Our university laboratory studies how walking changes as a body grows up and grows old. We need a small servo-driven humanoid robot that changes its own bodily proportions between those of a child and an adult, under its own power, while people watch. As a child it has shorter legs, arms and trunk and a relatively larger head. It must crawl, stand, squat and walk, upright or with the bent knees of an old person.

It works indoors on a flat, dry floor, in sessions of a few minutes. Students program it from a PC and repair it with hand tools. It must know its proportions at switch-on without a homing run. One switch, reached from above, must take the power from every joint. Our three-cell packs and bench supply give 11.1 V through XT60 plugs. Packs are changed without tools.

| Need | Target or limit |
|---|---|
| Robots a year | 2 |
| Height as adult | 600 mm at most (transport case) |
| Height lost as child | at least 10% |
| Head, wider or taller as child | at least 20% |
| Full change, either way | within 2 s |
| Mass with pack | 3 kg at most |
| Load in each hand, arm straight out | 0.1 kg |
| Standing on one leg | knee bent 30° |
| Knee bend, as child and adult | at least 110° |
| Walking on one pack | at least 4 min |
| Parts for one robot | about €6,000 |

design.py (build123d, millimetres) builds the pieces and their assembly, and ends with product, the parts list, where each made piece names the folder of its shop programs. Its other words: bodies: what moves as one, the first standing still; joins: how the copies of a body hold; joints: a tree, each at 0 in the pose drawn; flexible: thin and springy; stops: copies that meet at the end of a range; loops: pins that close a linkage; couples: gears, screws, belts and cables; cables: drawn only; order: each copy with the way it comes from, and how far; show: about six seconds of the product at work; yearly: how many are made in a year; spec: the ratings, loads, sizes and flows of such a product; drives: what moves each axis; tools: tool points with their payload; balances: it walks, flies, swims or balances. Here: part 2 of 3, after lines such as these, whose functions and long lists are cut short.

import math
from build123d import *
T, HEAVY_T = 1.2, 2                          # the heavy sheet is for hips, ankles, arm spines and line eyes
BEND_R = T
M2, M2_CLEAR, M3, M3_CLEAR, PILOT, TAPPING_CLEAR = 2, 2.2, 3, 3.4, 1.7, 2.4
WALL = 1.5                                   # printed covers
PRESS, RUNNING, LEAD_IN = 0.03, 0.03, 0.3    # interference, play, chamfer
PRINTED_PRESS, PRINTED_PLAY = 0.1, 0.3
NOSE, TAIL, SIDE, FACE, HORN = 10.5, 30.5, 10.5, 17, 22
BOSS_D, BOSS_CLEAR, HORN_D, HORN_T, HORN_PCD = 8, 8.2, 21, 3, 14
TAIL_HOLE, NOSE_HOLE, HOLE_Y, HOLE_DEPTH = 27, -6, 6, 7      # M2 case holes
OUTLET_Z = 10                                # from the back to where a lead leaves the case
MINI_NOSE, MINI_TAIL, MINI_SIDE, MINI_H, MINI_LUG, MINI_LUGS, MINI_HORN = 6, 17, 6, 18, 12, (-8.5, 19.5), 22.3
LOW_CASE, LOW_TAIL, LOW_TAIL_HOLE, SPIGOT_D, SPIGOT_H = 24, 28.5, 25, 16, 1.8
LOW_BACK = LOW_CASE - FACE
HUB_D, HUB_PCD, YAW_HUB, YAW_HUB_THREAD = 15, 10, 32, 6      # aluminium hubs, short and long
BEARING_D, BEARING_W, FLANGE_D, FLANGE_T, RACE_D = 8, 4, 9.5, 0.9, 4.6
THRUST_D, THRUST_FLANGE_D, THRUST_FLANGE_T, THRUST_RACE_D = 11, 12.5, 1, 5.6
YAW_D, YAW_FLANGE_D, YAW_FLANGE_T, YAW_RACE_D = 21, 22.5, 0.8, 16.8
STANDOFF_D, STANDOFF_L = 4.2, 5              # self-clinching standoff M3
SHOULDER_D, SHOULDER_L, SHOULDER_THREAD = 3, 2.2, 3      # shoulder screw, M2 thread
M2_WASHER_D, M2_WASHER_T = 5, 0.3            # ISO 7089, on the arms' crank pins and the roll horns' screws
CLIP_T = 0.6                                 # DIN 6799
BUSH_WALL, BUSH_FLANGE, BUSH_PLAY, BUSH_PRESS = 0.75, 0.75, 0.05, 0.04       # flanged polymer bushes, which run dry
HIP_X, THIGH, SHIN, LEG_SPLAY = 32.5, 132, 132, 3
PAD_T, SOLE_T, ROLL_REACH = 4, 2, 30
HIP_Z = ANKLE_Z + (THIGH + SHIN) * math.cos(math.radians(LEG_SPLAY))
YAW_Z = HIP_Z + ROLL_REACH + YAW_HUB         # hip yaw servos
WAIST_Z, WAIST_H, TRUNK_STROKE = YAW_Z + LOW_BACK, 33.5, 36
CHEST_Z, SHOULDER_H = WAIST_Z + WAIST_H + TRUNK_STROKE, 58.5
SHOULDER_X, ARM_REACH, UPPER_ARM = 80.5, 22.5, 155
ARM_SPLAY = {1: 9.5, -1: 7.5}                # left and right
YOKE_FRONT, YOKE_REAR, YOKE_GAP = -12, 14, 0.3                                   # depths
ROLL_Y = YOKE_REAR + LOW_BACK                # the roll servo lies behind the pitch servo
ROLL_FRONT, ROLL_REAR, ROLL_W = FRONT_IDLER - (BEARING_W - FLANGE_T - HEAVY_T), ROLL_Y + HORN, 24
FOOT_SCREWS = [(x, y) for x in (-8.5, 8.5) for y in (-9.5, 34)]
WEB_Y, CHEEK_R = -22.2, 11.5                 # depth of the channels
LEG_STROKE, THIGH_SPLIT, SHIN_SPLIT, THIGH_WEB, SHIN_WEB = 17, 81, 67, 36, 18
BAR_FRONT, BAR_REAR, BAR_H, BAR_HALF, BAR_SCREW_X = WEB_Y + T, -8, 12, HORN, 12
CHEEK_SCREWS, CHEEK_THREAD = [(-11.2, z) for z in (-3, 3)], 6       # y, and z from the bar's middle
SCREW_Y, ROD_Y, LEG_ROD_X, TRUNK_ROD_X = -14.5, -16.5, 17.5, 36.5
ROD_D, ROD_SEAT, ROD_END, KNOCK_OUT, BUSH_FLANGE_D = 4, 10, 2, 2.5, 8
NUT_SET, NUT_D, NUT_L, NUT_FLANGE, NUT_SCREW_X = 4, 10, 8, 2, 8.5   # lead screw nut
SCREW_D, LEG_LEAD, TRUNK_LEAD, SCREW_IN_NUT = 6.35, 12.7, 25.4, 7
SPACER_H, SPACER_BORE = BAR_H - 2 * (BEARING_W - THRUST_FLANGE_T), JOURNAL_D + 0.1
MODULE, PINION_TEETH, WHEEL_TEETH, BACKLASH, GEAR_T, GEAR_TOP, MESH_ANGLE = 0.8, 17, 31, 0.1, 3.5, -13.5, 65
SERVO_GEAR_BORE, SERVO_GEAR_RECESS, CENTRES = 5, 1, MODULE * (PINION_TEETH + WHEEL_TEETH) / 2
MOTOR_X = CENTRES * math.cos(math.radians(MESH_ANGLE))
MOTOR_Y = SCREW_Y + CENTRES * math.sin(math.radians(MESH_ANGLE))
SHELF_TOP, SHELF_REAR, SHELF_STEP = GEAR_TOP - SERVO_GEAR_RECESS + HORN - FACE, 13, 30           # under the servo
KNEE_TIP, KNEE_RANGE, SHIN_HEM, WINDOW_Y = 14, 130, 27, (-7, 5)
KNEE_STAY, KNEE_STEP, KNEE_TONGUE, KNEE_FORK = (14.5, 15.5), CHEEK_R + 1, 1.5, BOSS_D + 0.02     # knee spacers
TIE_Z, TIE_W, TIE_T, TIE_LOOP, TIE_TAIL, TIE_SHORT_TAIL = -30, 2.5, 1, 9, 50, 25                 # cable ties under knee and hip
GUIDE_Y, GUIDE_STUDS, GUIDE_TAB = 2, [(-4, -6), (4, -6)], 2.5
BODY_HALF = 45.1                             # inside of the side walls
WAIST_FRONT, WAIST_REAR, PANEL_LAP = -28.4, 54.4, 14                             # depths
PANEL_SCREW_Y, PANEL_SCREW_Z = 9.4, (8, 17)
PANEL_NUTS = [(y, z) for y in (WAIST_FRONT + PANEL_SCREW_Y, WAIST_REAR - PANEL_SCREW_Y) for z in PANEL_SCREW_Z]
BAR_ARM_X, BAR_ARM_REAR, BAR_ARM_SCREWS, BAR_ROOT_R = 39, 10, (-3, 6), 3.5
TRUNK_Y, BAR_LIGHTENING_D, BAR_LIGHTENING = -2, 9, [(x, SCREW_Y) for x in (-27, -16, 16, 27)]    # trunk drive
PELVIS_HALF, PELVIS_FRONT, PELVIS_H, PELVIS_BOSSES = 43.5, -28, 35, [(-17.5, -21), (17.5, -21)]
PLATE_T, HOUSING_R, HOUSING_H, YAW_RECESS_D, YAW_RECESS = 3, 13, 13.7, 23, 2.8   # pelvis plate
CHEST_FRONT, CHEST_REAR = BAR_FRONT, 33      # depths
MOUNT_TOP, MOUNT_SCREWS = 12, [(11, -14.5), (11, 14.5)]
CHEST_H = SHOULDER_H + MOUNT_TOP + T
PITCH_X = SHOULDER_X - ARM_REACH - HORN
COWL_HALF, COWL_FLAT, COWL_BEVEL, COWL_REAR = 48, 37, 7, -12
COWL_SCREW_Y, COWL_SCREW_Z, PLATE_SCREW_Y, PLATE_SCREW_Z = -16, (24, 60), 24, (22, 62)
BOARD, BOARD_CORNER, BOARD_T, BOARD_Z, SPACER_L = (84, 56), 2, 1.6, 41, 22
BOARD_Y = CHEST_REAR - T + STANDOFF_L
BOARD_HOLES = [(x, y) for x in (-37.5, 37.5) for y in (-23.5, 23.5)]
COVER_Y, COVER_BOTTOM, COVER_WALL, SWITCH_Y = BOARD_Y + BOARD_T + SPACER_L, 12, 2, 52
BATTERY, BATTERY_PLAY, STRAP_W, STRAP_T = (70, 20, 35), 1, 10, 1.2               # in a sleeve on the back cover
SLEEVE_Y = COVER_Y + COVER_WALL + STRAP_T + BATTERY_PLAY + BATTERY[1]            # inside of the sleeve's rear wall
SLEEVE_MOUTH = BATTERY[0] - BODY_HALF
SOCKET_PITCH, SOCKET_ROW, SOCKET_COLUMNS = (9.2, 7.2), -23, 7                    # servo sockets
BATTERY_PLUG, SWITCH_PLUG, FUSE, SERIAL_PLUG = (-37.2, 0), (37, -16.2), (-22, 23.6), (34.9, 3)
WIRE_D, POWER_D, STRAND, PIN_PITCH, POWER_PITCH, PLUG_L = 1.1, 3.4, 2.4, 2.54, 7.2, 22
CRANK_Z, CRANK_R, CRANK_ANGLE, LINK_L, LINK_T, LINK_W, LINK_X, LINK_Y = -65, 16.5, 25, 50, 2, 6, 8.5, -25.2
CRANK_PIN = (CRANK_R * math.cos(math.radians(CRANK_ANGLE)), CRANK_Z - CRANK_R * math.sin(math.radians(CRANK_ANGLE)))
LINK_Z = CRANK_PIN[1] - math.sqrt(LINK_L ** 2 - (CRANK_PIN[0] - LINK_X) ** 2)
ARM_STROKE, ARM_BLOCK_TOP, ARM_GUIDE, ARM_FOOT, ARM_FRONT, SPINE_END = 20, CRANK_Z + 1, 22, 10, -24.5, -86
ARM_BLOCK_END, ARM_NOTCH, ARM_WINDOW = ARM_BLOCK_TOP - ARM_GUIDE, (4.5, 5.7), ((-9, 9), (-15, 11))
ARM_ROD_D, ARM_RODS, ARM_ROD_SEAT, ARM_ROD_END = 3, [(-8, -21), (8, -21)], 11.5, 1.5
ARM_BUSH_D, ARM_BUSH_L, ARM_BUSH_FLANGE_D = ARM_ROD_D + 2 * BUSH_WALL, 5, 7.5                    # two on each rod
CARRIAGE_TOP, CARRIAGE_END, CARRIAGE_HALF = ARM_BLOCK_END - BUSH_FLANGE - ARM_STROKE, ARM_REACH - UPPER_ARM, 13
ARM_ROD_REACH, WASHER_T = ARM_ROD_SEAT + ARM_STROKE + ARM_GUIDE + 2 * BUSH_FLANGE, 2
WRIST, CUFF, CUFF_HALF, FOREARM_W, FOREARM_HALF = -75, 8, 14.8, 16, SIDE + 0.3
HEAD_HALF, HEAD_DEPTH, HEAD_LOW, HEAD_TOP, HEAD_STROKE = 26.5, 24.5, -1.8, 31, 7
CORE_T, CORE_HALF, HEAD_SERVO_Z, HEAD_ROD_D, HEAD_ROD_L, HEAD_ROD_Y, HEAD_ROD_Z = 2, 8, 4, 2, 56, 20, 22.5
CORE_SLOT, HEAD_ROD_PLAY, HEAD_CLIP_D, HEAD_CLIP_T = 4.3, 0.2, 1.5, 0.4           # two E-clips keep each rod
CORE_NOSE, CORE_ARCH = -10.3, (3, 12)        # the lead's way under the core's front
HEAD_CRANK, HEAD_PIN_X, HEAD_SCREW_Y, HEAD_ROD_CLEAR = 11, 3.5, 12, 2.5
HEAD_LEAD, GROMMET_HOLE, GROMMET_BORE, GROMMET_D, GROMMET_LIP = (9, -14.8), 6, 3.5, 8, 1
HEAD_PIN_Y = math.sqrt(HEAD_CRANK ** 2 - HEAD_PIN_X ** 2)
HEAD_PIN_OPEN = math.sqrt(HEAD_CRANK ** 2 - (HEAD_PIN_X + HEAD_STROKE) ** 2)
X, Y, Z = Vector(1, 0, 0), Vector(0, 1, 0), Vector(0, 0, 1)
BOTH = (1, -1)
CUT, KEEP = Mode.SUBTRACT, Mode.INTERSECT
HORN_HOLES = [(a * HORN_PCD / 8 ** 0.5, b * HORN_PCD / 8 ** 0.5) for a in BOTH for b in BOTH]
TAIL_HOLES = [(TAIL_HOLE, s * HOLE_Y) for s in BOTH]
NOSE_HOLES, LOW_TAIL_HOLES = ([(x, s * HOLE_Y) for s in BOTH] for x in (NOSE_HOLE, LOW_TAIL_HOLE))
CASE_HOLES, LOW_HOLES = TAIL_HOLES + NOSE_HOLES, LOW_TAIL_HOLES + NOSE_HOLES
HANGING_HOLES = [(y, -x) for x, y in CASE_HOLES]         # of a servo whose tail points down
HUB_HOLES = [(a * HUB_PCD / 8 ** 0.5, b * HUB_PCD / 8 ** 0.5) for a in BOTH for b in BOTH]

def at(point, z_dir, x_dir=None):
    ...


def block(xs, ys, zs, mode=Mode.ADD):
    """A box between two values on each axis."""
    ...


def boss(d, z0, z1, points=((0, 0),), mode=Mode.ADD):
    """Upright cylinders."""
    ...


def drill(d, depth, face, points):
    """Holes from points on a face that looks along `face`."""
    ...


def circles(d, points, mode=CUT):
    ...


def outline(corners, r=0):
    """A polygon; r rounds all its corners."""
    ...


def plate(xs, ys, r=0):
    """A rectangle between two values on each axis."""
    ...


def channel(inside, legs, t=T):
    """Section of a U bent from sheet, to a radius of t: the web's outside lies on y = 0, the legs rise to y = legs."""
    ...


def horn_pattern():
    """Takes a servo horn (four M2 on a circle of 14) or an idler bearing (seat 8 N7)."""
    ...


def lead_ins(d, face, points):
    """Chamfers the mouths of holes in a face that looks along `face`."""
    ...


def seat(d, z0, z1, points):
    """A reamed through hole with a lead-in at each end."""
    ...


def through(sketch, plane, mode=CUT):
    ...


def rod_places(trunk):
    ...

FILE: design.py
def make_back_cover():
    """Covers the board, whose leads come in from below; the battery slides into its sleeve from the left."""
    half, front, rear = BODY_HALF + WALL, CHEST_REAR + 0.3, COVER_Y + COVER_WALL
    low, high = (BOARD_Z + s * (BATTERY[2] + BATTERY_PLAY) / 2 for s in (-1, 1))
    with BuildPart() as cover:
        block((-half, half), (front, rear), (COVER_BOTTOM, CHEST_H))
        block((-half, SLEEVE_MOUTH), (rear, SLEEVE_Y + WALL), (low - WALL, high + WALL))
        fillet(cover.edges().filter_by(Axis.X).group_by(Axis.Y)[-1] + cover.edges().filter_by(Axis.X).group_by(Axis.Z)[-1].group_by(Axis.Y)[-1], 2)
        block((-BODY_HALF, BODY_HALF), (front, COVER_Y), (COVER_BOTTOM, CHEST_H - WALL), CUT)
        block((-BODY_HALF, SLEEVE_MOUTH), (rear, SLEEVE_Y), (low, high), CUT)
        block((-half, -BODY_HALF), (rear, SLEEVE_Y - BATTERY[1]), (BOARD_Z - STRAP_W / 2 - 0.5, BOARD_Z + STRAP_W / 2 + 0.5), CUT)       # slot for the strap
        drill(M3_CLEAR, COVER_WALL, Y, [(x, rear, BOARD_Z + z) for x, z in BOARD_HOLES])
        block((SLEEVE_MOUTH + 2, half), (front + 7, rear), (low, high), CUT)     # room for two fingers at the battery's plug
        with BuildSketch(Plane.XZ.offset(-COVER_Y)):
            with Locations((-FUSE[0], BOARD_Z + FUSE[1])):                       # the main fuse is pulled with the cover on
                RectangleRounded(22, 8, 1.5)
        extrude(amount=-COVER_WALL, mode=CUT)
        with BuildSketch(Plane.XZ.offset(-SLEEVE_Y)):                            # air for the pack
            with Locations((SLEEVE_MOUTH - BATTERY[0] / 2, BOARD_Z)), GridLocations(32, 22, 2, 2):
                SlotOverall(26, 6)
        extrude(amount=-WALL, mode=CUT)
        with BuildSketch(Plane.YZ.offset(-half)):
            with Locations((BOARD_Y + BOARD_T + 4, BOARD_Z + SERIAL_PLUG[1])):
                RectangleRounded(11, 15, 1.5)
        extrude(amount=WALL, mode=CUT)
        with BuildSketch(Plane.XY.offset(CHEST_H)):
            with Locations((0, SWITCH_Y)):
                Rectangle(19.2, 12.9)        # snap-in rocker switch 21 x 15, pressed downward
            with Locations((0, 47)), GridLocations(56, 5, 2, 4):
                SlotOverall(24, 2)
        extrude(amount=-WALL, mode=CUT)
    return cover.part


def make_controller_board():
    with BuildPart() as board:
        with BuildSketch():
            RectangleRounded(*BOARD, BOARD_CORNER)
            circles(3.2, BOARD_HOLES)
            circles(2.4, [FUSE])             # for the fuse holder's peg
        extrude(amount=BOARD_T)
    return board.part


# ======== Arms
def make_arm_bracket():
    """At the shoulder and the elbow; the joint's axis is y, and the web lies toward -x."""
    with BuildPart() as bracket:
        extrude(Pos(-ARM_REACH, 0) * Rot(Z=-90) * channel(2 * HORN, ARM_REACH + CHEEK_R + 1), amount=CHEEK_R, both=True)
        with BuildSketch(Plane.XZ):
            add(plate((-ARM_REACH, 0), (-CHEEK_R, CHEEK_R)))
            Circle(CHEEK_R)
            horn_pattern()
            with Locations((-13.5, 0)):
                SlotOverall(10, 2, rotation=90, mode=CUT)
        extrude(amount=HORN + T, both=True, mode=KEEP)
        drill(BOSS_CLEAR, T, -X, [(-ARM_REACH, 0, 0)])
        drill(TAPPING_CLEAR, T, -X, [(-ARM_REACH, y, z) for y, z in HORN_HOLES])
    return bracket.part


def make_horn_washer():
    with BuildPart() as washer:
        with BuildSketch():
            Circle(HORN_D / 2)
            circles(3, [(0, 0)])
            circles(TAPPING_CLEAR, HORN_HOLES)
        extrude(amount=WASHER_T)
    return washer.part


CRANK_HOLES = [(y, CRANK_Z + x) for x, y in CASE_HOLES]
TIE_HOLES = HANGING_HOLES[:2] + CRANK_HOLES[:2]
BLOCK_HOLES = [(s * HOLE_Y, ARM_BLOCK_END + ARM_FOOT / 2) for s in BOTH]


def make_arm_spine():
    """Joins the backs of the roll and crank servos."""
    with BuildPart() as spine:
        with BuildSketch():
            add(plate((-SIDE, SIDE), (SPINE_END, NOSE), 3))
            circles(BOSS_CLEAR, [(0, 0), (0, CRANK_Z)])
            circles(M2_CLEAR, HANGING_HOLES + CRANK_HOLES + BLOCK_HOLES)
            with Locations((0, -15), (0, CRANK_Z + 15)):         # lightening, where the servos' cases back it
                SlotOverall(16, 11, rotation=90, mode=CUT)
        extrude(amount=HEAVY_T)
    return spine.part


def make_arm_tie():
    with BuildPart() as tie:
        with BuildSketch():
            add(plate((-SIDE, SIDE), (CRANK_Z + TAIL_HOLE - 3.5, 3.5 - TAIL_HOLE), 1.5))
            circles(M2_CLEAR, TIE_HOLES)
        extrude(amount=T)
    return tie.part


def arm_block_outline():
    return plate((-CARRIAGE_HALF + 1, CARRIAGE_HALF - 1), (ARM_FRONT, FACE), 1)


def make_arm_block():
    """Its foot lies under the crank servo; its wall, between the servo and the link, holds a bush at each end for each rod."""
    (notch, deep), (_, (_, window_rear)) = ARM_NOTCH, ARM_WINDOW
    with BuildPart() as bar:
        extrude(arm_block_outline(), amount=-ARM_GUIDE)
        block((-CARRIAGE_HALF, CARRIAGE_HALF), (-FACE, FACE), (ARM_FOOT - ARM_GUIDE, 0), CUT)
        block((-notch, notch), (ARM_FRONT, -FACE), (-deep, 0), CUT)              # for the horn's hub
        seat(ARM_BUSH_D, -ARM_GUIDE, 0, ARM_RODS)
        extrude(plate(*ARM_WINDOW, BAR_ROOT_R), amount=-ARM_GUIDE, mode=CUT)     # lightening
        drill(M2, FACE - window_rear, Y, [(x, FACE, z - ARM_BLOCK_TOP) for x, z in BLOCK_HOLES])
    return bar.part


def make_arm_link():
    with BuildPart() as link:
        with BuildSketch():
            with Locations((LINK_L / 2, 0)):
                SlotCenterToCenter(LINK_L, LINK_W)
            circles(M2, [(0, 0)])
            circles(SHOULDER_D + RUNNING, [(LINK_L, 0)])
        extrude(amount=LINK_T)
    return link.part


def make_arm_carriage():
    """Carries the elbow. The rods are pressed into its two front posts, and the link is pinned to either."""
    under, rear, wall, posts, front = CARRIAGE_TOP - 4, 11, CARRIAGE_HALF - WALL, -16, LINK_Y + 0.1
    with BuildPart() as carriage:
        with BuildSketch(Plane.YZ):          # the folded forearm passes under the bevel
            add(outline([(ARM_FRONT, CARRIAGE_TOP), (rear, CARRIAGE_TOP), (rear, CARRIAGE_END), (-12, CARRIAGE_END), (ARM_FRONT, CARRIAGE_END + 7.3)]))
            add(plate((posts + 3, 5), (CARRIAGE_END + 8, under), 1), mode=CUT)
        extrude(amount=CARRIAGE_HALF, both=True)
        block((-wall, wall), (posts, rear), (CARRIAGE_END + 6, under), CUT)
        block((-4.5, 4.5), (ARM_FRONT, posts), (CARRIAGE_END, under), CUT)
        for s in BOTH:
            block((s * 5, s * (CARRIAGE_HALF - 1)), (front, ARM_FRONT), (LINK_Z - 3.3, LINK_Z + 3.3))
        drill(3, 4.2, -Y, [(s * LINK_X, front, LINK_Z) for s in BOTH])       # heat-set insert M2
        drill(ARM_ROD_D - PRINTED_PRESS, ARM_ROD_SEAT, Z, [(x, y, CARRIAGE_TOP) for x, y in ARM_RODS])
        lead_ins(ARM_ROD_D - PRINTED_PRESS, Z, [(x, y, CARRIAGE_TOP) for x, y in ARM_RODS])
        drill(PILOT, 6, -Z, [(x, y, CARRIAGE_END) for x, y in HORN_HOLES])
        extrude(Pos(Z=under) * plate((-8, 8), (-12, 7), 3), amount=4, mode=CUT)      # lightening
    return carriage.part


def make_forearm():
    """Origin on the elbow axis; the web is screwed to the back of the elbow servo."""
    web, half, top, step = -FACE - T, FOREARM_W / 2, -19.5, -35
    with BuildPart() as forearm:
        extrude(Pos(web, 0, WRIST - CUFF) * Rot(Z=-90) * channel(2 * FOREARM_HALF, half - web + 1), amount=CUFF - WRIST + NOSE)
        through(outline([(web, NOSE), (-FACE, NOSE), (-FACE, top), (half - 2, top), (half, step), (half, WRIST - CUFF), (-half, WRIST - CUFF), (-half, step - 5), (-14, step), (web, step)]), Plane.XZ, KEEP)
        for s in BOTH:
            block((web, -FACE), (s * (FOREARM_HALF - BEND_R - 0.4), s * 20), (top, NOSE), CUT)
        with BuildSketch(Plane.XZ):
            add(plate((-9.5, -0.5), (-32, -23), 0.6))
            add(plate((-3.7, 3.7), (-68, -43), 0.6))
            circles(TAPPING_CLEAR, [(0, WRIST - CUFF / 2)], Mode.ADD)
        extrude(amount=FACE, both=True, mode=CUT)
        drill(BOSS_CLEAR, T, -X, [(web, 0, 0)])
        drill(M2_CLEAR, T, -X, [(web, y, z) for y, z in HANGING_HOLES])
    return forearm.part


def make_fist(hand):
    """Origin at the wrist; the palm looks along -hand * x, and the thumb lies in front."""
    rows = [(-3, -9.5, 9.5, 14.5), (-10, -12, 13.5, 15.6), (-18, -12, 17, 16.4), (-27, -6, 13, 15)]       # z, palm, back, half width
    finger = [(17.5, -17), (11, -33), (-2, -35), (-11.5, -30), (-9, -19), (4, -14)]
    thumb = [(-3, -8), (-11, -8.5), (-18.5, -24), (-15, -31), (-8.5, -27.5), (-6, -21), (6, -19), (5, -12)]
    with BuildPart() as fist:
        loft([Pos(Z=z) * plate((palm, back), (-half, half), 5) for z, palm, back, half in rows])
        extrude(plate((-10.2, 10.2), (-CUFF_HALF, CUFF_HALF), 3), amount=-CUFF + 1)
        for y, drop in ((-13.2, 0), (-4.4, 1), (4.4, 0.4), (13.2, -1.5)):
            add(rounded_bar([(x, z - drop) for x, z in finger], y, 8))
        add(rounded_bar(thumb, -16, 9))
        for s in BOTH:                       # the forearm's plates reach into the cuff
            block((-FOREARM_W / 2 - 0.2, FOREARM_W / 2 + 0.2), (s * FOREARM_HALF, s * (FOREARM_HALF + T + 0.3)), (-CUFF - 0.3, 0), CUT)
            drill(PILOT, 11, s * Y, [(0, s * CUFF_HALF, -CUFF / 2)])
            drill(4.6, CUFF_HALF - FOREARM_HALF + 3, s * Y, [(0, s * (CUFF_HALF + 3), -CUFF / 2)])
        extrude(plate((-6, 6), (-3, 3), 2), amount=-22, mode=CUT)     # lightening
        if hand < 0:
            mirror(about=Plane.YZ, mode=Mode.REPLACE)
    return fist.part


def rounded_bar(corners, y, width):
    """A finger: an outline in x and z, with all edges rounded."""
    with BuildPart() as bar:
        extrude(Plane.XZ.offset(-y) * outline(corners, 3.2), amount=width / 2, both=True)
        fillet(bar.edges().filter_by(Plane.XZ), 2.4)
    return bar.part


def make_left_fist():
    return make_fist(1)


def make_right_fist():
    return make_fist(-1)


# ======== Head: origin on the neck horn
def make_head_core():
    """Holds the mini servo and the two cross rods. Its front stands on two legs close to the axis and passes high over the grommet."""
    lugs, tower, end, (arch, rise) = HEAD_SERVO_Z + MINI_LUG, MINI_TAIL + 0.3, HEAD_ROD_Y + 2.8, CORE_ARCH
    wide = (-CORE_HALF, CORE_HALF)
    with BuildPart() as core:
        extrude(plate(wide, (CORE_NOSE, end)), amount=CORE_T)
        block(wide, (8, tower), (0, HEAD_SERVO_Z - 0.3))
        block(wide, (tower, end), (0, HEAD_ROD_Z + 2.7))
        for s in BOTH:
            extrude(plate((s * arch, s * CORE_HALF), (CORE_NOSE, CORE_NOSE + 3), 1), amount=lugs)
        block(wide, (-end, CORE_NOSE + 3), (rise, lugs))
        block(wide, (-end, -tower), (rise, HEAD_ROD_Z + 2.7))
        block((-CORE_SLOT, CORE_SLOT), (-HEAD_DEPTH, HEAD_DEPTH), (lugs, HEAD_TOP), CUT)
        boss(TAPPING_CLEAR, 0, CORE_T, HORN_HOLES, CUT)
        boss(2.1, lugs, lugs + 2.2, [(0, MINI_LUGS[0])])         # peg for the lug under the horn
        drill(PILOT, 7, Z, [(0, MINI_LUGS[1], lugs)])
        drill(HEAD_ROD_D + HEAD_ROD_PLAY, 2 * CORE_HALF, X, [(CORE_HALF, s * HEAD_ROD_Y, HEAD_ROD_Z) for s in BOTH])
    return core.part


def make_head_slider():
    """Runs on the rods; a pin of the horn pushes it by the slot in its arm."""
    side, wide, arm = HEAD_HALF - T, HEAD_ROD_Y + 2.8, HEAD_SERVO_Z + MINI_HORN + PRINTED_PLAY
    thick = SHOULDER_L - 2 * PRINTED_PLAY
    with BuildPart() as slider:
        with BuildSketch(Plane.XY.offset(HEAD_ROD_Z - 3.5)):
            add(plate((CORE_HALF, side), (-wide, wide), 1.2))
            add(plate((0, 18), (2.8 - HEAD_ROD_Y, HEAD_ROD_Y - 2.8), 1), mode=CUT)
        extrude(amount=7)
        block((18, side), (-1, 15), (HEAD_ROD_Z, arm + thick))
        with BuildSketch(Plane.XY.offset(arm)):
            add(plate((0.3, side), (-1, 15), 1))
            with Locations((HEAD_PIN_X, (HEAD_PIN_Y + 0.5 + HEAD_PIN_OPEN) / 2)):
                SlotCenterToCenter(HEAD_PIN_Y + 0.5 - HEAD_PIN_OPEN, SHOULDER_D + PRINTED_PLAY, rotation=90, mode=CUT)
        extrude(amount=thick)
        drill(HEAD_ROD_D + PRINTED_PLAY, side, X, [(side, s * HEAD_ROD_Y, HEAD_ROD_Z) for s in BOTH])
        drill(PILOT, 8, X, [(side, s * HEAD_SCREW_Y, HEAD_ROD_Z) for s in BOTH])
    return slider.part


def make_head_half():
    with BuildPart() as half:
        extrude(Pos(HEAD_HALF, 0, HEAD_LOW) * Rot(Z=90) * channel(2 * (HEAD_DEPTH - T), HEAD_HALF - 0.1), amount=HEAD_TOP - HEAD_LOW)
        drill(HEAD_ROD_CLEAR, T, X, [(HEAD_HALF, s * HEAD_ROD_Y, HEAD_ROD_Z) for s in BOTH])
        drill(TAPPING_CLEAR, T, X, [(HEAD_HALF, s * HEAD_SCREW_Y, HEAD_ROD_Z) for s in BOTH])
    return half.part


# ======== Putting it together
PLACES, BODIES = {}, {"pelvis": []}
JOINS, JOINTS, DRIVES, COUPLES, STOPS, LOOPS, ORDER = [], [], [], [], [], [], []
WORLD, SIDES = Location(), ((1, "left"), (-1, "right"))
PELVIS, CHEST = Pos(Z=WAIST_Z), Pos(Z=CHEST_Z)
HEAD = CHEST * Pos(Z=CHEST_H - T - FACE + HORN)
LEG = {s: Pos(s * HIP_X, 0, HIP_Z) * Rot(Y=-s * LEG_SPLAY) for s in BOTH}
ARM = {s: CHEST * Pos(s * SHOULDER_X, 0, SHOULDER_H) * Rot(Y=-s * ARM_SPLAY[s]) for s in BOTH}
# Ratings at 11.1 V: continuous and stall torque in N m, speed in degrees a second
RATING = {**dict.fromkeys(("Leg servo", "Roll servo", "Yaw servo"), (1.2, 2.0, 375)), **dict.fromkeys(("Arm servo", "Crank servo"), (0.6, 1.0, 430)),
          "Head servo": (0.2, 0.4, 500), "Screw servo": (0.42, 0.7, 430), "Trunk servo": (0.84, 1.4, 375)}
LOW_PROFILE = ("Roll servo", "Yaw servo", "Screw servo", "Trunk servo")
VOLTS, SERVO_EFFICIENCY, SCREW_EFFICIENCY = 11.1, 0.6, 0.7
LEADS, STALL_AMPS = {}, {}                   # each servo's body and outlets, for its lead, and what it draws at most


def point(frame, p=(0, 0, 0)):
    return [round(v, 4) for v in (frame * Pos(p)).position]


def direction(frame, v):
    return [round(c, 6) for c in (frame * Pos(v)).position - frame.position]


def put(piece, body, place):
    PLACES.setdefault(piece, []).append(place)
    copy = f"{piece}-{len(PLACES[piece])}"
    BODIES.setdefault(body, []).append(copy)
    return copy


def step(copies, frame, way, travel=100):
    return {"put": copies if isinstance(copies, list) else [copies], "from": direction(frame, way), "travel": travel}


def first(copies):
    return {"put": copies if isinstance(copies, list) else [copies]}


def group(name, steps):
    ORDER.append({"group": name, "steps": steps})
    return "@" + name


def screws(piece, body, frame, face, points):
    """Screws whose heads bear at the points, on a face that looks along `face`."""
    return step([put(piece, body, frame * at(p, face)) for p in points], frame, face, 14)


def fitted(piece, body, places, into, join="press"):
    copies = [put(piece, body, place) for place in places]
    JOINS.extend([copy, into, join] for copy in copies)
    return copies


def clinched(body, frame, face, points, sheet):
    """Nuts pressed into a sheet's face that looks along `face`."""
    return step(fitted("Clinch nut", body, [frame * at(p, face) for p in points], sheet), frame, face, 6)


def joint(name, kind, on, moves, frame, axis, travel=None):
    JOINTS.append({"name": name, "type": kind, "on": on, "moves": moves, "at": point(frame), "axis": direction(frame, axis), **({"range": travel} if travel else {})})


def servo(name, kind, case_body, horn_body, case_place, horn_place, travel=None):
    """A servo that drives the joint of that name from its horn, or a slide that goes `travel` for each of its turns."""
    copies = [put(kind, case_body, case_place), put(kind + " horn", horn_body, horn_place)]
    rated, peak, speed = RATING[kind]
    STALL_AMPS[name] = peak * math.radians(speed) / SERVO_EFFICIENCY / VOLTS
    if travel:                               # in N and mm a second
        rated, peak = (round(2000 * math.pi * v * SCREW_EFFICIENCY / travel) for v in (rated, peak))
        speed = round(speed / 360 * travel, 1)
    DRIVES.append({"joint": name, "by": copies, "rated": rated, "peak": peak, "speed": speed})
    tail, back = (LOW_TAIL, LOW_BACK) if kind in LOW_PROFILE else (TAIL, FACE)
    outlets = [(-MINI_NOSE, 0, 3)] if kind == "Head servo" else [(tail - 2.5, k * (SIDE - 1.5), OUTLET_Z - back) for k in BOTH]
    LEADS[name] = case_body, [Vector(point(case_place, p)) for p in outlets]
    return copies


def case_screws(body, place, side, holes, piece="Screw M2x6", grip=T, reach=FACE):
    """Into a servo's horn face (side 1) or its back (side -1)."""
    return screws(piece, body, place, side * Z, [(x, y, side * (reach + grip)) for x, y in holes])


def horn_screws(body, place, piece="Screw M2x4", grip=T):
    return screws(piece, body, place, Z, [(x, y, HORN + grip) for x, y in HORN_HOLES])


def capped_horn(body, place):
    """The arm's horn screws bear on a washer outside the cheek."""
    return [step(put("Horn washer", body, place * Pos(Z=HORN + T)), place, Z, 10), horn_screws(body, place, "Bright screw M2x6", T + WASHER_T)]


def bearing(inner_body, outer_body, place, housing, kind="Bearing"):
    return step([put(kind + " inner ring", inner_body, place), *fitted(kind + " outer ring", outer_body, [place], housing)], place, Z, 10)


def idler(inner_body, outer_body, frame, face, bracket, reach=HORN + T, screw="Screw M3x10"):
    """The second support of a joint: a bearing in the cheek, screwed to the servo's back or to a standoff."""
    place = frame * at(face * (reach + FLANGE_T), face)
    return [bearing(inner_body, outer_body, place, bracket), screws(screw, inner_body, place, Z, [(0, 0, 0)])]


def cross(name, frame, hand, body, pitch, roll, roll_frame):
    """Hip or ankle: two servos with crossing axes. pitch, roll: the joint's name and the body on its horn."""
    pitch_place, roll_place = frame * at((0, 0, 0), hand * X, -Z), at((0, ROLL_Y, 0), Y, -Z)
    front = put("Front yoke A" if hand > 0 else "Front yoke B", body, frame)
    ahead, behind = ([(x, y) for x, y in CASE_HOLES if y * hand * s > 0] for s in (-1, 1))
    front_group = group(name + " yoke", [first(front), step(fitted("Standoff M3x5", body, [frame * at((0, YOKE_FRONT + T, 0), -Y)], front), frame, Y, 10)])
    return group(name, [
        first(servo(roll[0], "Roll servo", body, roll[1], frame * roll_place, roll_frame * roll_place)),
        step(put("Rear yoke", body, frame), frame, -Y), case_screws(body, frame * roll_place, -1, LOW_HOLES, reach=LOW_BACK),
        step(servo(pitch[0], "Leg servo", body, pitch[1], pitch_place, pitch_place), frame, -Y),
        case_screws(body, pitch_place, -1, behind), case_screws(body, pitch_place, 1, behind[:1]),
        step(front_group, frame, -Y), case_screws(body, pitch_place, -1, ahead)])


def close_roll(frame, cross_body, body, bracket):
    """The screws' washers keep their tips off the servo's spigot."""
    return [horn_screws(body, frame * at((0, ROLL_Y, 0), Y, -Z), "Washer screw M2x5", HEAVY_T), *idler(cross_body, body, frame, -Y, bracket, HEAVY_T - ROLL_FRONT, "Screw M3x8")]


def close_pitch(frame, s, servo_body, body, bracket):
    return [horn_screws(body, frame * at((0, 0, 0), s * X, -Z)), *idler(servo_body, body, frame, -s * X, bracket)]


def lead_screw_drive(name, frame, lower, upper, trunk=False):
    """Carrier, servo and gears on the lower member; nut block and rods on the upper one."""
    size, kind, stroke, lead = ("Trunk", "Trunk servo", TRUNK_STROKE, TRUNK_LEAD) if trunk else ("Leg", "Screw servo", LEG_STROKE, LEG_LEAD)
    top, rods, screw, motor = frame * Pos(Z=stroke + NUT_SET), rod_places(trunk), name + " screw", name + " motor"
    axis, spindle = frame * Pos(0, SCREW_Y) * Rot(Z=MESH_ANGLE), frame * at((MOTOR_X, MOTOR_Y, SHELF_TOP + FACE), -Z, -X)
    horn, under = spindle * Rot(Z=-MESH_ANGLE - 180 / WHEEL_TEETH), -BAR_H - BUSH_FLANGE
    wheel = horn * Pos(Z=HORN - SERVO_GEAR_RECESS) * Rot(X=180)
    bar, carrier = put(size + " nut block", upper, top * Rot(Y=180)), put(size + " carrier", lower, frame)
    pair = [put(size + " lead screw", screw, axis), put(size + " lead nut", upper, top * Pos(0, SCREW_Y))]
    gears = [put("Servo gear", motor, wheel), put("Screw gear", screw, axis * Pos(Z=GEAR_TOP))]
    bushes = fitted("Guide bush", lower, [frame * at((x, y, -BAR_H), -Z) for x, y in rods], carrier)
    clips = [put("E-clip 3.2", upper, frame * Pos(x, y, under - CLIP_T) * Rot(Z=90)) for x, y in rods]
    head = group(name + " nut", [
        first(bar), step(fitted(size + " guide rod", upper, [top * Pos(x, y, ROD_SEAT) for x, y in rods], bar), frame, -Z),
        step(pair, frame, -Z), screws("Screw M2x6", upper, top, -Z, [(s * NUT_SCREW_X, SCREW_Y, -NUT_FLANGE) for s in BOTH])])
    joint(screw, "hinge", lower, screw, axis, Z)
    joint(motor, "hinge", lower, motor, spindle, -Z)
    COUPLES.append({"follows": screw, "drive": name, "ratio": 360 / lead, "between": pair, "unit": True})
    COUPLES.append({"follows": motor, "drive": screw, "ratio": -PINION_TEETH / WHEEL_TEETH, "between": gears})
    STOPS.append({"joint": name, "at": 0, "between": [clips[0], bushes[0]]})
    return group(name + " drive", [
        first(carrier), step(bushes, frame, -Z),
        bearing(screw, lower, axis * at((0, 0, -BAR_H - THRUST_FLANGE_T), -Z), carrier, "Screw bearing"),
        step(put("Bearing spacer", screw, axis * Pos(Z=-(BAR_H + SPACER_H) / 2)), frame, Z),
        bearing(screw, lower, axis * Pos(Z=THRUST_FLANGE_T), carrier, "Screw bearing"),
        step(servo(name, kind, lower, motor, spindle, horn, lead * WHEEL_TEETH / PINION_TEETH), frame, Z),
        case_screws(lower, spindle, 1, LOW_TAIL_HOLES, "Screw M2x8", BAR_H + SHELF_TOP),
        step(gears[0], frame, -Z), screws("Screw M2x5", motor, wheel, -Z, [(x, y, -GEAR_T) for x, y in HUB_HOLES]),
        step(head, frame, Z), step(clips, frame, -Y, 15), step(gears[1], frame, -Z),
        screws("Lock nut M3", screw, axis, -Z, [(0, 0, GEAR_TOP - GEAR_T)])])


def telescope(name, frame, split, upper_piece, lower_piece, guide=None):
    """Thigh or shin, hanging from the frame's origin. guide: the place of a side guide, whose studs go in first."""
    upper, lower, top = "upper " + name, "lower " + name, frame * Pos(Z=-split)
    members = [put(upper_piece, upper, frame), put(lower_piece, lower, frame * Pos(Z=-(THIGH if "thigh" in name else SHIN)))]
    joint(name, "slide", upper, lower, top, Z, [0, LEG_STROKE])
    STOPS.append({"joint": name, "at": LEG_STROKE, "between": members})
    steps, ready = [first(lead_screw_drive(name, top, lower, upper))], members
    if guide:
        studs = fitted("Stud M2.5x6", lower, [guide * at((-T, y, z), X) for y, z in GUIDE_STUDS], members[1])
        ready = [members[0], group(lower, [first(members[1]), step(studs, guide, -X, 8)])]
    for member, body, z in zip(ready, (upper, lower), (LEG_STROKE + NUT_SET + BAR_H / 2, -BAR_H / 2)):
        steps += [step(member, frame, -Y), screws("Screw M3x6", body, top, -Y, [(s * BAR_SCREW_X, WEB_Y, z) for s in BOTH]),
                  *[screws("Screw M2.5x6", body, top, s * X, [(s * (HORN + T), y, z + up) for y, up in CHEEK_SCREWS]) for s in BOTH]]
    return members, steps


def leg(s, side):
    hip, knee, ankle = LEG[s], LEG[s] * Pos(Z=-THIGH), LEG[s] * Pos(Z=-THIGH - SHIN)
    foot, thigh, shin = Pos(ankle.position) * Rot(Y=180), side + " thigh", side + " shin"
    hip_cross, ankle_cross, sole = side + " hip cross", side + " ankle cross", side + " foot"
    joint(side + " hip roll", "hinge", side + " hip", hip_cross, hip, -s * Y, [-21 - LEG_SPLAY, 70 - LEG_SPLAY])
    joint(side + " hip pitch", "hinge", hip_cross, "upper " + thigh, hip, -X, [-60, 110])
    guide = hip * Pos(-s * (HORN + T), GUIDE_Y, -THIGH_SPLIT) * Rot(Z=90 + 90 * s)
    (upper_thigh, _), thigh_steps = telescope(thigh, hip, THIGH_SPLIT, "Upper thigh", "Lower thigh", guide)
    joint(side + " knee", "hinge", "lower " + thigh, "upper " + shin, knee, X, [0, KNEE_RANGE])
    (upper_shin, lower_shin), shin_steps = telescope(shin, knee, SHIN_SPLIT, "Upper shin", "Lower shin")
    joint(side + " ankle pitch", "hinge", "lower " + shin, ankle_cross, ankle, -X, [-30, 60])
    joint(side + " ankle roll", "hinge", ankle_cross, sole, ankle, -s * Y, [LEG_SPLAY - 35, LEG_SPLAY + 35])

    under = Pos(ankle.position.X, 0, PAD_T)
    soles = [put("Sole plate", sole, under if s > 0 else under * Pos(Z=SOLE_T) * Rot(Y=180)), put("Sole pad", sole, under * Pos(Z=-PAD_T) if s > 0 else under * Rot(Y=180))]
    JOINS.append([*soles, "glue"])
    bracket = put("Roll bracket", sole, foot)
    foot_group = group(sole, [first(soles[0]), step(soles[1], WORLD, -Z), step(bracket, WORLD, Z),
                              screws("Screw M2x4", sole, under, Z, [(x, y, SOLE_T + HEAVY_T) for x, y in FOOT_SCREWS])])
    knee_place, body = knee * at((0, 0, 0), s * X, Z), "lower " + thigh
    ties = [*fitted("Cable tie", "upper " + shin, [knee * Pos(Z=TIE_Z) * Rot(Y=90 - 90 * s)], upper_shin, "tie"),
            *fitted("Short cable tie", "upper " + thigh, [hip * Pos(Z=TIE_Z) * Rot(Y=90 - 90 * s)], upper_thigh, "tie")]
    spacers = [put("Knee spacer" if face * s > 0 else "Knee spacer B", body, knee_place * Rot(X=90 - 90 * face) * Pos(Z=FACE)) for face in BOTH]
    knee_group = group(side + " knee servo", [first(servo(side + " knee", "Leg servo", body, "upper " + shin, knee_place, knee_place)), step(spacers, knee, Z),
                                              case_screws(body, knee_place, -1, NOSE_HOLES, grip=KNEE_TONGUE)])
    return group(side + " leg", [
        *thigh_steps, step(knee_group, knee, Y),
        *[case_screws(body, knee_place, face, TAIL_HOLES, "Screw M2x12", HORN - FACE + T) for face in BOTH],
        *[screws("Screw M2.5x6", body, knee, k * X, [(k * (HORN + T), -KNEE_STAY[1], KNEE_STAY[0])]) for k in BOTH],
        step(put("Side guide", body, guide), guide, X), screws("Nut M2.5", body, guide, X, [(GUIDE_TAB, y, z) for y, z in GUIDE_STUDS]),
        step(group(shin, shin_steps), knee, -Z), *close_pitch(knee, s, body, "upper " + shin, upper_shin),
        step(cross(ankle_cross, ankle * Rot(Y=180), -s, ankle_cross, (side + " ankle pitch", "lower " + shin), (side + " ankle roll", sole), foot), ankle, -Z),
        *close_pitch(ankle, s, ankle_cross, "lower " + shin, lower_shin),
        step(foot_group, WORLD, -Z), *close_roll(foot, ankle_cross, sole, bracket),
        step(cross(hip_cross, hip, s, hip_cross, (side + " hip pitch", "upper " + thigh), (side + " hip roll", side + " hip"), Pos(hip.position)), hip, Z),
        *close_pitch(hip, s, hip_cross, "upper " + thigh, upper_thigh), {"put": ties, "in_place": "tied"}])


def pelvis():
    """The steps that build pelvis and waist, and hang the legs on them."""
    body, steps = "pelvis", []
    tray = put("Waist tray", body, PELVIS)
    steps += [first(tray), *[clinched(body, PELVIS, -s * X, [(s * BODY_HALF, y, z) for y, z in PANEL_NUTS], tray) for s in BOTH],
              step(put("Edge strip", body, PELVIS), WORLD, Z, 10)]
    yaws = {s: at((s * HIP_X, 0, YAW_Z), -Z, Y) for s in BOTH}
    under = PELVIS * Pos(Z=-LOW_CASE) * Rot(Y=180)
    floor = put("Pelvis plate", body, under)
    yaw_steps = [first(floor)]
    for s, side in SIDES:
        joint(side + " hip yaw", "hinge", body, side + " hip", yaws[s], -s * Z, [-45, 45])
        lower, upper = (bearing(side + " hip", body, under * at((-s * HIP_X, 0, z), way), floor, "Yaw bearing")
                        for z, way in ((HOUSING_H + YAW_FLANGE_T, Z), (YAW_RECESS - YAW_FLANGE_T, -Z)))
        spacer = put("Yaw spacer", side + " hip", under * Pos(-s * HIP_X, 0, YAW_RECESS - YAW_FLANGE_T + BEARING_W))
        yaw_steps += [lower, step(spacer, WORLD, Z), upper, step(servo(side + " hip yaw", "Yaw servo", body, side + " hip", yaws[s], yaws[s]), WORLD, Z),
                      case_screws(body, yaws[s], 1, LOW_TAIL_HOLES, "Screw M2x8", PLATE_T)]
    steps += [step(group("hip yaw drive", yaw_steps), WORLD, -Z), *[case_screws(body, yaws[s], -1, LOW_HOLES, reach=LOW_BACK) for s in BOTH],
              step(put("Pelvis cowl", body, PELVIS), WORLD, -Y), screws("Tapping screw 2.2x6.5", body, PELVIS, Z, [(x, y, T) for x, y in PELVIS_BOSSES]),
              screws("Tapping screw 2.2x9.5", body, under, Z, [(x, y, PLATE_T) for x, y in PELVIS_BOSSES])]
    joint("trunk", "slide", body, "chest", CHEST, -Z, [0, TRUNK_STROKE])
    steps.append(step(lead_screw_drive("trunk", PELVIS * Pos(0, TRUNK_Y, WAIST_H), body, "chest", True), WORLD, Z))
    steps += [screws("Screw M2x6", body, PELVIS, s * X, [(s * (BODY_HALF + T), y + TRUNK_Y, WAIST_H - BAR_H / 2) for y in BAR_ARM_SCREWS]) for s in BOTH]
    for place in (PELVIS * Pos(Y=WAIST_FRONT), PELVIS * Pos(Y=WAIST_REAR) * Rot(Z=180)):
        steps.append(step(put("Waist panel", body, place), place, -Y))
        steps += [screws("Screw M2.5x4", body, place, s * X, [(s * (BODY_HALF + 2 * T), PANEL_SCREW_Y, z) for z in PANEL_SCREW_Z]) for s in BOTH]
    hips = {s: put("Roll bracket", side + " hip", Pos(LEG[s].position)) for s, side in SIDES}
    for s, side in SIDES:
        steps += [step(hips[s], WORLD, -Z), screws("Screw M2x6", side + " hip", yaws[s], Z, [(x, y, YAW_HUB + HEAVY_T) for x, y in HUB_HOLES])]
    for s, side in SIDES:
        steps += [step(leg(s, side), WORLD, -Z), *close_roll(Pos(LEG[s].position), side + " hip cross", side + " hip", hips[s])]
    return tray, steps

def head():
    body, mini = "head", HEAD * Pos(Z=HEAD_SERVO_Z) * Rot(Z=90)
    shut, wide = (math.degrees(math.asin(x / HEAD_CRANK)) for x in (HEAD_PIN_X, HEAD_PIN_X + HEAD_STROKE))
    core, crank = put("Head core", body, HEAD), mini * Rot(Z=-shut)
    joint("head crank", "hinge", body, "head crank", mini, -Z, [0, round(wide - shut, 2)])
    steps = [step(core, WORLD, Z), horn_screws(body, HEAD * Pos(Z=-HORN), "Screw M2x5", CORE_T),
             step(servo("head crank", "Head servo", body, "head crank", mini, crank), WORLD, Z),
             screws("Tapping screw 2.2x6.5", body, mini, Z, [(MINI_LUGS[1], 0, MINI_LUG + 2)]),
             step([put("Head rod", body, HEAD * at((-HEAD_ROD_L / 2, s * HEAD_ROD_Y, HEAD_ROD_Z), X)) for s in BOTH], WORLD, X),
             step([put("E-clip 1.5", body, HEAD * at((k * CORE_SLOT, s * HEAD_ROD_Y, HEAD_ROD_Z), -k * X, -Z)) for s in BOTH for k in BOTH], WORLD, Z, 10)]
    for s, side in SIDES:
        half, place = side + " head half", HEAD * Rot(Z=90 - 90 * s)
        slider, pin = put("Head slider", half, place), screws("Shoulder screw", "head crank", crank, Z, [(s * HEAD_CRANK, 0, MINI_HORN)])
        steps += [step(slider, place, X), pin, {"put": [put("Head half", half, place)], "path": [[s * 8, 0, 0], [0, 0, 60]]},      # from above, past the line eye
                  screws("Tapping screw 2.2x6.5", half, place, X, [(HEAD_HALF, k * HEAD_SCREW_Y, HEAD_ROD_Z) for k in BOTH])]
        joint(half, "slide", body, half, HEAD * Pos(Z=HEAD_ROD_Z), s * X, [0, HEAD_STROKE])
        LOOPS.append({"between": [half, "head crank"], "type": "slot", "at": point(crank, (s * HEAD_CRANK, 0, MINI_HORN + 1)), "axis": [0, 0, 1], "along": [0, 1, 0]})
        STOPS.extend([{"joint": half, "at": 0, "between": [slider, core]}, {"joint": half, "at": HEAD_STROKE, "between": [slider, pin["put"][0]]}])
    return steps


def crank_travel():
    """Degrees that the arm's crank turns to draw the carriage home."""
    reach = math.hypot(LINK_X, CRANK_Z - LINK_Z - ARM_STROKE)
    from_pin = math.acos((reach ** 2 + CRANK_R ** 2 - LINK_L ** 2) / (2 * reach * CRANK_R))
    return round(math.degrees(from_pin + math.asin(LINK_X / reach)) - 90 + CRANK_ANGLE, 2)


def arm(s, side, bracket):
    """The steps that build an arm and hang it in its shoulder bracket."""
    frame, upper, crank, link, slide, fore = ARM[s], *(f"{side} {name}" for name in ("upper arm", "arm crank", "arm link", "arm carriage", "forearm"))
    roll, roll_horn = frame * at((0, 0, 0), -Y, -Z), at(frame.position, -Y, -Z)
    crank_place, pin = frame * at((0, 0, CRANK_Z), -Y, Z), Vector(s * CRANK_PIN[0], LINK_Y, CRANK_PIN[1])
    eye, elbow, flat = Vector(s * LINK_X, LINK_Y, LINK_Z), frame * Pos(Z=-UPPER_ARM), frame * Rot(X=90)
    joint(side + " shoulder roll", "hinge", side + " shoulder", upper, frame, -s * Y, [-ARM_SPLAY[s], 150 - ARM_SPLAY[s]])
    joint(crank, "hinge", upper, crank, crank_place, s * Z, [0, crank_travel()])
    joint(link, "hinge", crank, link, frame * Pos(pin - LINK_T * Y), Y)
    joint(side + " arm", "slide", upper, slide, frame * Pos(0, ARM_RODS[0][1], CARRIAGE_TOP), Z, [0, ARM_STROKE])
    joint(side + " elbow", "hinge", slide, fore, elbow, -X, [0, 120])
    LOOPS.append({"between": [link, slide], "at": point(frame, eye - LINK_T / 2 * Y), "axis": [0, 1, 0]})

    bar, carriage = put("Arm block", upper, frame * Pos(Z=ARM_BLOCK_TOP)), put("Arm carriage", slide, frame)
    clips = [put("E-clip 2.3", slide, frame * Pos(x, y, ARM_BLOCK_TOP + BUSH_FLANGE) * Rot(Z=180 * (x > 0))) for x, y in ARM_RODS]
    high, low = (fitted("Arm bush", upper, [frame * at((x, y, z), way) for x, y in ARM_RODS], bar) for z, way in ((ARM_BLOCK_TOP, Z), (ARM_BLOCK_END, -Z)))
    block_group = group(side + " arm block", [first(bar), step(high, frame, Z, 10), step(low, frame, -Z, 10)])
    rods = fitted("Arm guide rod", slide, [frame * at((x, y, CARRIAGE_TOP - ARM_ROD_SEAT), -Z) for x, y in ARM_RODS], carriage)
    STOPS.extend([{"joint": side + " arm", "at": 0, "between": [clips[0], high[0]]}, {"joint": side + " arm", "at": ARM_STROKE, "between": [low[0], carriage]}])
    elbow_bracket, web = put("Arm bracket", slide, elbow * at((0, 0, 0), Y, -Z)), frame * at((0, 0, CARRIAGE_END - T), -Z, X)
    carriage_group = group(slide, [
        first(carriage), step(rods, frame, Z), step(fitted("Insert M2x3", slide, [frame * at(eye + 0.1 * Y, -Y)], carriage), frame, -Y, 10),
        step(elbow_bracket, frame, -Z), step(put("Elbow washer", slide, web), frame, -Z),
        screws("Tapping screw 2.2x9.5", slide, web, Z, [(x, y, WASHER_T) for x, y in HORN_HOLES])])
    elbow_place, wrist = elbow * at((0, 0, 0), s * X, -Z), elbow * Pos(Z=WRIST)
    fist = put("Left fist" if s > 0 else "Right fist", fore, wrist)
    forearm_group = group(fore, [
        first(put("Forearm", fore, elbow * Rot(Z=90 - 90 * s))), step(servo(side + " elbow", "Arm servo", fore, slide, elbow_place, elbow_place), elbow, s * X),
        case_screws(fore, elbow_place, -1, CASE_HOLES), step(fist, elbow, -Z),
        *[screws("Tapping screw 2.2x6.5", fore, wrist, k * Y, [(0, k * (FOREARM_HALF + T), -CUFF / 2)]) for k in BOTH]])
    arm_group = group(side + " arm", [
        first(put("Arm spine", upper, flat * Pos(Z=-FACE - HEAVY_T))),
        step(servo(side + " shoulder roll", "Arm servo", upper, side + " shoulder", roll, roll_horn), frame, -Y), case_screws(upper, roll, -1, CASE_HOLES, grip=HEAVY_T),
        step(servo(crank, "Crank servo", upper, crank, crank_place, frame * at((0, 0, CRANK_Z), -Y, (pin.X, 0, pin.Z - CRANK_Z))), frame, -Y),
        case_screws(upper, crank_place, -1, CASE_HOLES, grip=HEAVY_T), step(put("Arm tie", upper, flat * Pos(Z=FACE)), frame, -Y),
        screws("Screw M2x6", upper, flat, Z, [(x, y, FACE + T) for x, y in TIE_HOLES]),
        step(block_group, frame, -Z), screws("Screw M2x6", upper, frame, Y, [(x, FACE + HEAVY_T, z) for x, z in BLOCK_HOLES]),
        step(carriage_group, frame, -Z), *[step(clip, frame, math.copysign(1, x) * X, 15) for clip, (x, _) in zip(clips, ARM_RODS)],
        step(put("Arm link", link, frame * at(pin, -Y, eye - pin)), frame, s * X), step(put("Washer M2", link, frame * at(pin - LINK_T * Y, -Y)), frame, s * X, 15),
        screws("Shoulder screw", link, frame, -Y, [pin - (LINK_T + M2_WASHER_T) * Y]), screws("Shoulder screw", slide, frame, -Y, [eye + 0.1 * Y]),
        step(forearm_group, frame, -Z), *capped_horn(slide, elbow_place), *idler(fore, slide, elbow, -s * X, elbow_bracket)])
    return [step(arm_group, WORLD, s * X), *capped_horn(side + " shoulder", roll_horn), *idler(upper, side + " shoulder", frame, Y, bracket)], fist


def chest(tray):
    """The steps that build the chest and add head, arms and covers."""
    body, top, side_wall = "chest", CHEST_H - T, BODY_HALF + T
    frame, neck = put("Chest frame", body, CHEST), CHEST * at((0, 0, top - FACE), Z, Y)
    STOPS.append({"joint": "trunk", "at": TRUNK_STROKE, "between": [frame, tray]})
    inside, arms, fists = [first(frame), *[clinched(body, CHEST, -s * X, [(s * BODY_HALF, COWL_SCREW_Y, z) for z in COWL_SCREW_Z], frame) for s in BOTH]], [], {}
    for s, side in SIDES:
        pitch, mount = CHEST * at((s * PITCH_X, 0, SHOULDER_H), s * X, -Z), CHEST * Pos(s * (PITCH_X - FACE), 0, SHOULDER_H) * Rot(Z=90 - 90 * s)
        joint(side + " shoulder pitch", "hinge", body, side + " shoulder", pitch, -s * Z, [-90, 150])
        holder = put("Shoulder mount", body, mount)
        unit = group(side + " shoulder servo", [first(holder), clinched(body, mount, -Z, [(x, y, MOUNT_TOP - T) for x, y in MOUNT_SCREWS], holder),
                                                step(servo(side + " shoulder pitch", "Arm servo", body, side + " shoulder", pitch, pitch), mount, X), case_screws(body, pitch, -1, CASE_HOLES)])
        inside += [{"put": [unit], "path": [[-s * 15.5, 0, 0], [0, -70, 0]]}, screws("Screw M2.5x4", body, mount, Z, [(x, y, MOUNT_TOP + T) for x, y in MOUNT_SCREWS])]
        bracket = put("Arm bracket", side + " shoulder", Pos(ARM[s].position) * Rot(Z=90 - 90 * s))
        steps, fists[s] = arm(s, side, bracket)
        arms += [step(bracket, WORLD, s * X), horn_screws(side + " shoulder", pitch), *steps]
    joint("neck", "hinge", body, "head", neck, Z, [-90, 90])
    wall, board = put("Board plate", body, CHEST), CHEST * at((0, BOARD_Y, BOARD_Z), Y, -X)
    rear = group("board plate", [first(wall), *[clinched(body, CHEST, -s * X, [(s * (BODY_HALF - T), PLATE_SCREW_Y, z) for z in PLATE_SCREW_Z], wall) for s in BOTH],
                                 step(fitted("Standoff M3x5", body, [board * Pos(x, y, -STANDOFF_L) for x, y in BOARD_HOLES], wall), WORLD, -Y, 10)])
    inside += [step(put("Grommet", body, CHEST * Pos(*HEAD_LEAD, CHEST_H)), WORLD, Z, 10),
               step(servo("neck", "Arm servo", body, "head", neck, neck), WORLD, -Z), case_screws(body, neck, 1, TAIL_HOLES), step(rear, WORLD, Y),
               *[step(put("Line eye", body, CHEST * Pos(s * (side_wall + HEAVY_T / 2), 0, 0)), CHEST, s * X) for s in BOTH],
               *[screws("Screw M2.5x6", body, CHEST, s * X, [(s * (side_wall + HEAVY_T), PLATE_SCREW_Y, z) for z in PLATE_SCREW_Z]) for s in BOTH]]
    lid, switch = put("Back cover", body, CHEST), put("Power switch", body, CHEST * Pos(0, SWITCH_Y, CHEST_H))
    pack, strap = put("Battery", body, CHEST * Pos(SLEEVE_MOUTH - BATTERY[0] / 2, SLEEVE_Y - BATTERY[1] / 2, BOARD_Z)), put("Battery strap", body, CHEST * Pos(Z=BOARD_Z))
    JOINS.extend([[switch, lid, "snap"], [strap, lid, "tie"], [strap, pack, "tie"]])
    cover = group("back cover", [first(lid), step(switch, WORLD, Z, 30)])
    return fists, [
        step(group("chest", inside), WORLD, Z), *[screws("Screw M2x6", body, CHEST, s * X, [(s * side_wall, y + TRUNK_Y, NUT_SET + BAR_H / 2) for y in BAR_ARM_SCREWS]) for s in BOTH],
        step(put("Controller board", body, board), WORLD, Y), screws("Board spacer", body, board, Z, [(x, y, BOARD_T) for x, y in BOARD_HOLES]),
        step(put("Chest cowl", body, CHEST), WORLD, -Y), *[screws("Screw M2.5x5", body, CHEST, s * X, [(s * COWL_HALF, COWL_SCREW_Y, z) for z in COWL_SCREW_Z]) for s in BOTH],
        *head(), *arms, step(cover, WORLD, Y), screws("Screw M3x6", body, board, Z, [(x, y, BOARD_T + SPACER_L + COVER_WALL) for x, y in BOARD_HOLES]),
        step(pack, WORLD, X), {"put": [strap], "in_place": "tied"}]


TRAY, LOWER_STEPS = pelvis()
FISTS, UPPER_STEPS = chest(TRAY)
ORDER += LOWER_STEPS + UPPER_STEPS

# ======== Leads: each servo has three wires that run together, signal, rail and ground
COLOURS = ("#e6dccb plastic", "#a8281e plastic", "#1b1b19 plastic")
BOARD_FACE = BOARD_Y + BOARD_T
LEAD_Y = BOARD_FACE + 18                     # under the back cover the leads run at this depth
ARM_LEADS = ("elbow", "arm crank", "shoulder roll", "shoulder pitch")
LEG_LEADS = ("ankle roll", "ankle pitch", "shin", "knee", "thigh", "hip pitch", "hip roll", "hip yaw")
SOCKETS = [*(f"right {n}" for n in ARM_LEADS + LEG_LEADS), "trunk", "neck", "spare", "head crank", *(f"left {n}" for n in reversed(ARM_LEADS + LEG_LEADS))]
# Up the outside of a leg, with the slack for its joints behind the hip: body, outward, y, z in the leg's frame
LEG_WAY = [("lower {} shin", 30, 15, -212), ("upper {} shin", 29, 12, -184), ("upper {} shin", 24.8, 8.2, TIE_Z - THIGH), ("lower {} thigh", 36, 14, -124),
           ("upper {} thigh", 31, 12, -62), ("upper {} thigh", 24.8, 7, TIE_Z), ("{} hip cross", 30, 42, -18), ("{} hip", 25, 78, 0), ("{} hip", 15, 72, 32)]
CABLES = []


def socket_place(name):
    """On the board: the sockets stand in columns of four."""
    column, row = divmod(SOCKETS.index(name), len(SOCKETS) // SOCKET_COLUMNS)
    return (SOCKET_COLUMNS // 2 - column) * SOCKET_PITCH[0], SOCKET_ROW + row * SOCKET_PITCH[1], row


def aimed(marks):
    """marks: body, point and, where it matters, direction; elsewhere the cable runs on smoothly."""
    spots = [Vector(m[1]) for m in marks]
    ways = [Vector(m[2]) if len(m) > 2 else (spots[k + 1] - spots[k]).normalized() + (spots[k] - spots[k - 1]).normalized() for k, m in enumerate(marks)]
    return [(m[0], p, w.normalized()) for m, p, w in zip(marks, spots, ways)]


def cable(d, finish, marks):
    CABLES.append({"d": d, "finish": finish, "through": [[body, point(WORLD, p), point(WORLD, w)] for body, p, w in aimed(marks)]})


def three_wires(marks, pins=None):
    """The wires lie in a triangle round the marks, and part to reach the pins."""
    wires, across = [[], [], []], Vector(1, 2, 3)
    for body, p, way in aimed(marks):
        across = (across - way * across.dot(way)).normalized()
        for k, wire in enumerate(wires):
            wire.append((body, p + across.rotate(Axis((0, 0, 0), way), 120 * k) * WIRE_D / math.sqrt(3), way))
    for k, (wire, colour) in enumerate(zip(wires, COLOURS)):
        cable(WIRE_D, colour, wire + ([pins[k]] if pins else []))


def marks_in(body, frame, s, *spots):
    return [(body, point(frame, (s * x, y, z))) for x, y, z in spots]


def through_plug(body, place):
    """An extension plug that hangs on the lead; None marks where the lead is parted."""
    ORDER.append(step(put("Extension plug", body, place), WORLD, Y))
    enters, leaves = ((body, point(place, (0, 0, s * PLUG_L / 2)), direction(place, Z)) for s in (-1, 1))
    return [enters, None, leaves]


def lane(name):
    x, _, row = socket_place(name)
    return (row - 1.5) * STRAND - x


def lead(name, toward, leaves, marks):
    """From the servo's outlet on that side, through the marks, up under the back cover into its socket."""
    body, outlets = LEADS[name]
    start = max(outlets, key=lambda p: p.dot(toward))
    x, z = lane(name), BOARD_Z + socket_place(name)[1]
    home = [("chest", point(CHEST, p), way) for p, way in (((x, LEAD_Y, COVER_BOTTOM - 2), Z), ((x, LEAD_Y, z - 5), Z), ((x, LEAD_Y - 5, z), -Y))]
    marks = [(body, start, leaves), *marks, *home]
    if None in marks:
        three_wires(marks[:marks.index(None)])
        marks = marks[marks.index(None) + 1:]
    three_wires(marks, [("chest", point(CHEST, (k * PIN_PITCH - socket_place(name)[0], BOARD_FACE, z)), -Y) for k in (1, 0, -1)])


def across_waist(name):
    k, x = SOCKETS.index(name), 1.5 * lane(name)
    y = 38 + 3 * (k % 3)
    return [("pelvis", point(PELVIS, (x, y, 2)), Z), ("pelvis", point(PELVIS, (1.08 * x, y - 7, WAIST_H))), ("chest", point(CHEST, ((0.68 + 0.1 * (k % 2)) * x, y + 5, -6)))]


def leg_leads(s, side):
    frame, out, up = LEG[s], Vector(direction(LEG[s], s * X)), Vector(direction(LEG[s], Z))
    ankle, shin, thigh = -THIGH - SHIN, -THIGH - SHIN_SPLIT, -THIGH_SPLIT
    behind = lambda z: [(-s * 16, 19, z + 8), (0, 21, z + 11), (22, 20, z + 17)] if s > 0 else [(22, 19, z + 11)]
    spare_ankle = [(24, 28, ankle + 26), (40, 30, ankle + 33), (62, 30, ankle + 30), (80, 30, ankle + 42), (70, 28, ankle + 72)] if s > 0 else [(20, 27, ankle + 20), (26, 26, ankle - 2), (37, 22, ankle), (37, 18, ankle + 26)]
    spare_hip = [(24, 27, -29), (48, 30, -28), (62, 30, -38), (72, 30, -22), (56, 32, -4), (38, 50, -4)] if s > 0 else [(22, 27, -26), (33, 44, -22)]
    starts = {"ankle roll": (out, out, spare_ankle, 2 if s > 0 else 0),
              "ankle pitch": (Y, up, [(-5, 13, ankle + 37), (8, 21, ankle + 39), (24, 21, ankle + 42)], 0),
              "shin": (Y, Y, behind(shin), 2), "knee": (Y, Y, [(-3, 18, 29 - THIGH), (14, 21, 33 - THIGH), (30, 19, 46 - THIGH)], 4),
              "thigh": (Y, Y, behind(thigh), 5), "hip pitch": (Y, -up, [(-5, 13, -37), (8, 21, -39), (26, 24, -30)], 6), "hip roll": (out, out, spare_hip, 7)}
    plugs = {("right", "ankle roll"): (4, 41, -68), ("right", "ankle pitch"): (3, 30, -101), ("left", "ankle pitch"): (3, 40, -112)}
    for k, (joint_name, (toward, leaves, spots, joins_at)) in enumerate(starts.items()):
        name = f"{side} {joint_name}"
        way = [marks_in(body.format(side), frame, s, (x + k % 3 * STRAND, y + k // 3 * STRAND, z)) for body, x, y, z in LEG_WAY]
        if (side, joint_name) in plugs:
            station, x, z = plugs[side, joint_name]
            way[station] = through_plug(way[station][0][0], frame * Pos(s * x, 7 + 15 * (station == 4), z))
        below = ("pelvis", point(PELVIS, (1.5 * lane(name) + s * 5, 43 + 3 * (SOCKETS.index(name) % 3), -20)))
        lead(name, toward, leaves, marks_in(LEADS[name][0], frame, s, *spots) + sum(way[joins_at:], []) + [below] + across_waist(name))
    name = side + " hip yaw"
    lead(name, -out, Y, marks_in("pelvis", PELVIS, s, (22, TAIL + 4, -10)) + [("pelvis", point(PELVIS, (s * 18, 42, 2)))] + across_waist(name)[1:])


def into_cover(name, s, k):
    """The slack for the shoulder hangs under the battery's sleeve, and goes in from below."""
    x = s * lane(name)
    return marks_in("chest", CHEST, s, (58, 52, 13 + 3 * k), (56, 80, 10 + 3 * k), (x + 8, 98 + 2 * k, 6), (x + 1, 88, -8), (x, 68, -7))


def arm_leads(s, side):
    frame, upper, inward = ARM[s], side + " upper arm", Vector(direction(ARM[s], -s * X))
    hanging = through_plug("chest", CHEST * at((62, 24, -22), (-0.5, 0, 0.86), (0.86, 0, 0.5)) if s > 0 else CHEST * at((-62, 34, 30), (0.7, 0, 0.7), (0.7, 0, -0.7)))
    name = side + " shoulder roll"
    lead(name, inward, inward, marks_in(upper, frame, s, (-17, 12, -29), (-21, 26, -33)) + into_cover(name, s, 0))
    name = side + " arm crank"
    lead(name, inward, inward, marks_in(upper, frame, s, (-17, 13, -40), (-20, 28, -44)) + into_cover(name, s, 1))
    name, elbow = side + " elbow", frame * Pos(Z=-UPPER_ARM)
    turn = marks_in(side + " forearm", elbow, s, (-3, 6, -38), (8, 5, -42), (22, 9, -35))
    if s > 0:
        loop = marks_in(side + " forearm", elbow, s, (22, 22, -22), (-10, 24, -8)) + marks_in("chest", CHEST, s, (66, 26, -96), (56, 25, -78), (68, 24, -52)) + hanging + marks_in("chest", CHEST, s, (54, 34, 1))
    else:
        loop = marks_in(side + " arm carriage", frame, s, (33, 14, -160), (35, 14, -115)) + marks_in(upper, frame, s, (20, 22, -76), (0, 30, -56)) + hanging + marks_in("chest", CHEST, s, (52, 42, 36))
    lead(name, Y, direction(frame, -Z), turn + loop + into_cover(name, s, 2))
    name = side + " shoulder pitch"
    lead(name, Y, -Z, marks_in("chest", CHEST, s, (28, 13, 20), (27, 30, 8), (s * lane(name), LEAD_Y - 8, 3)))
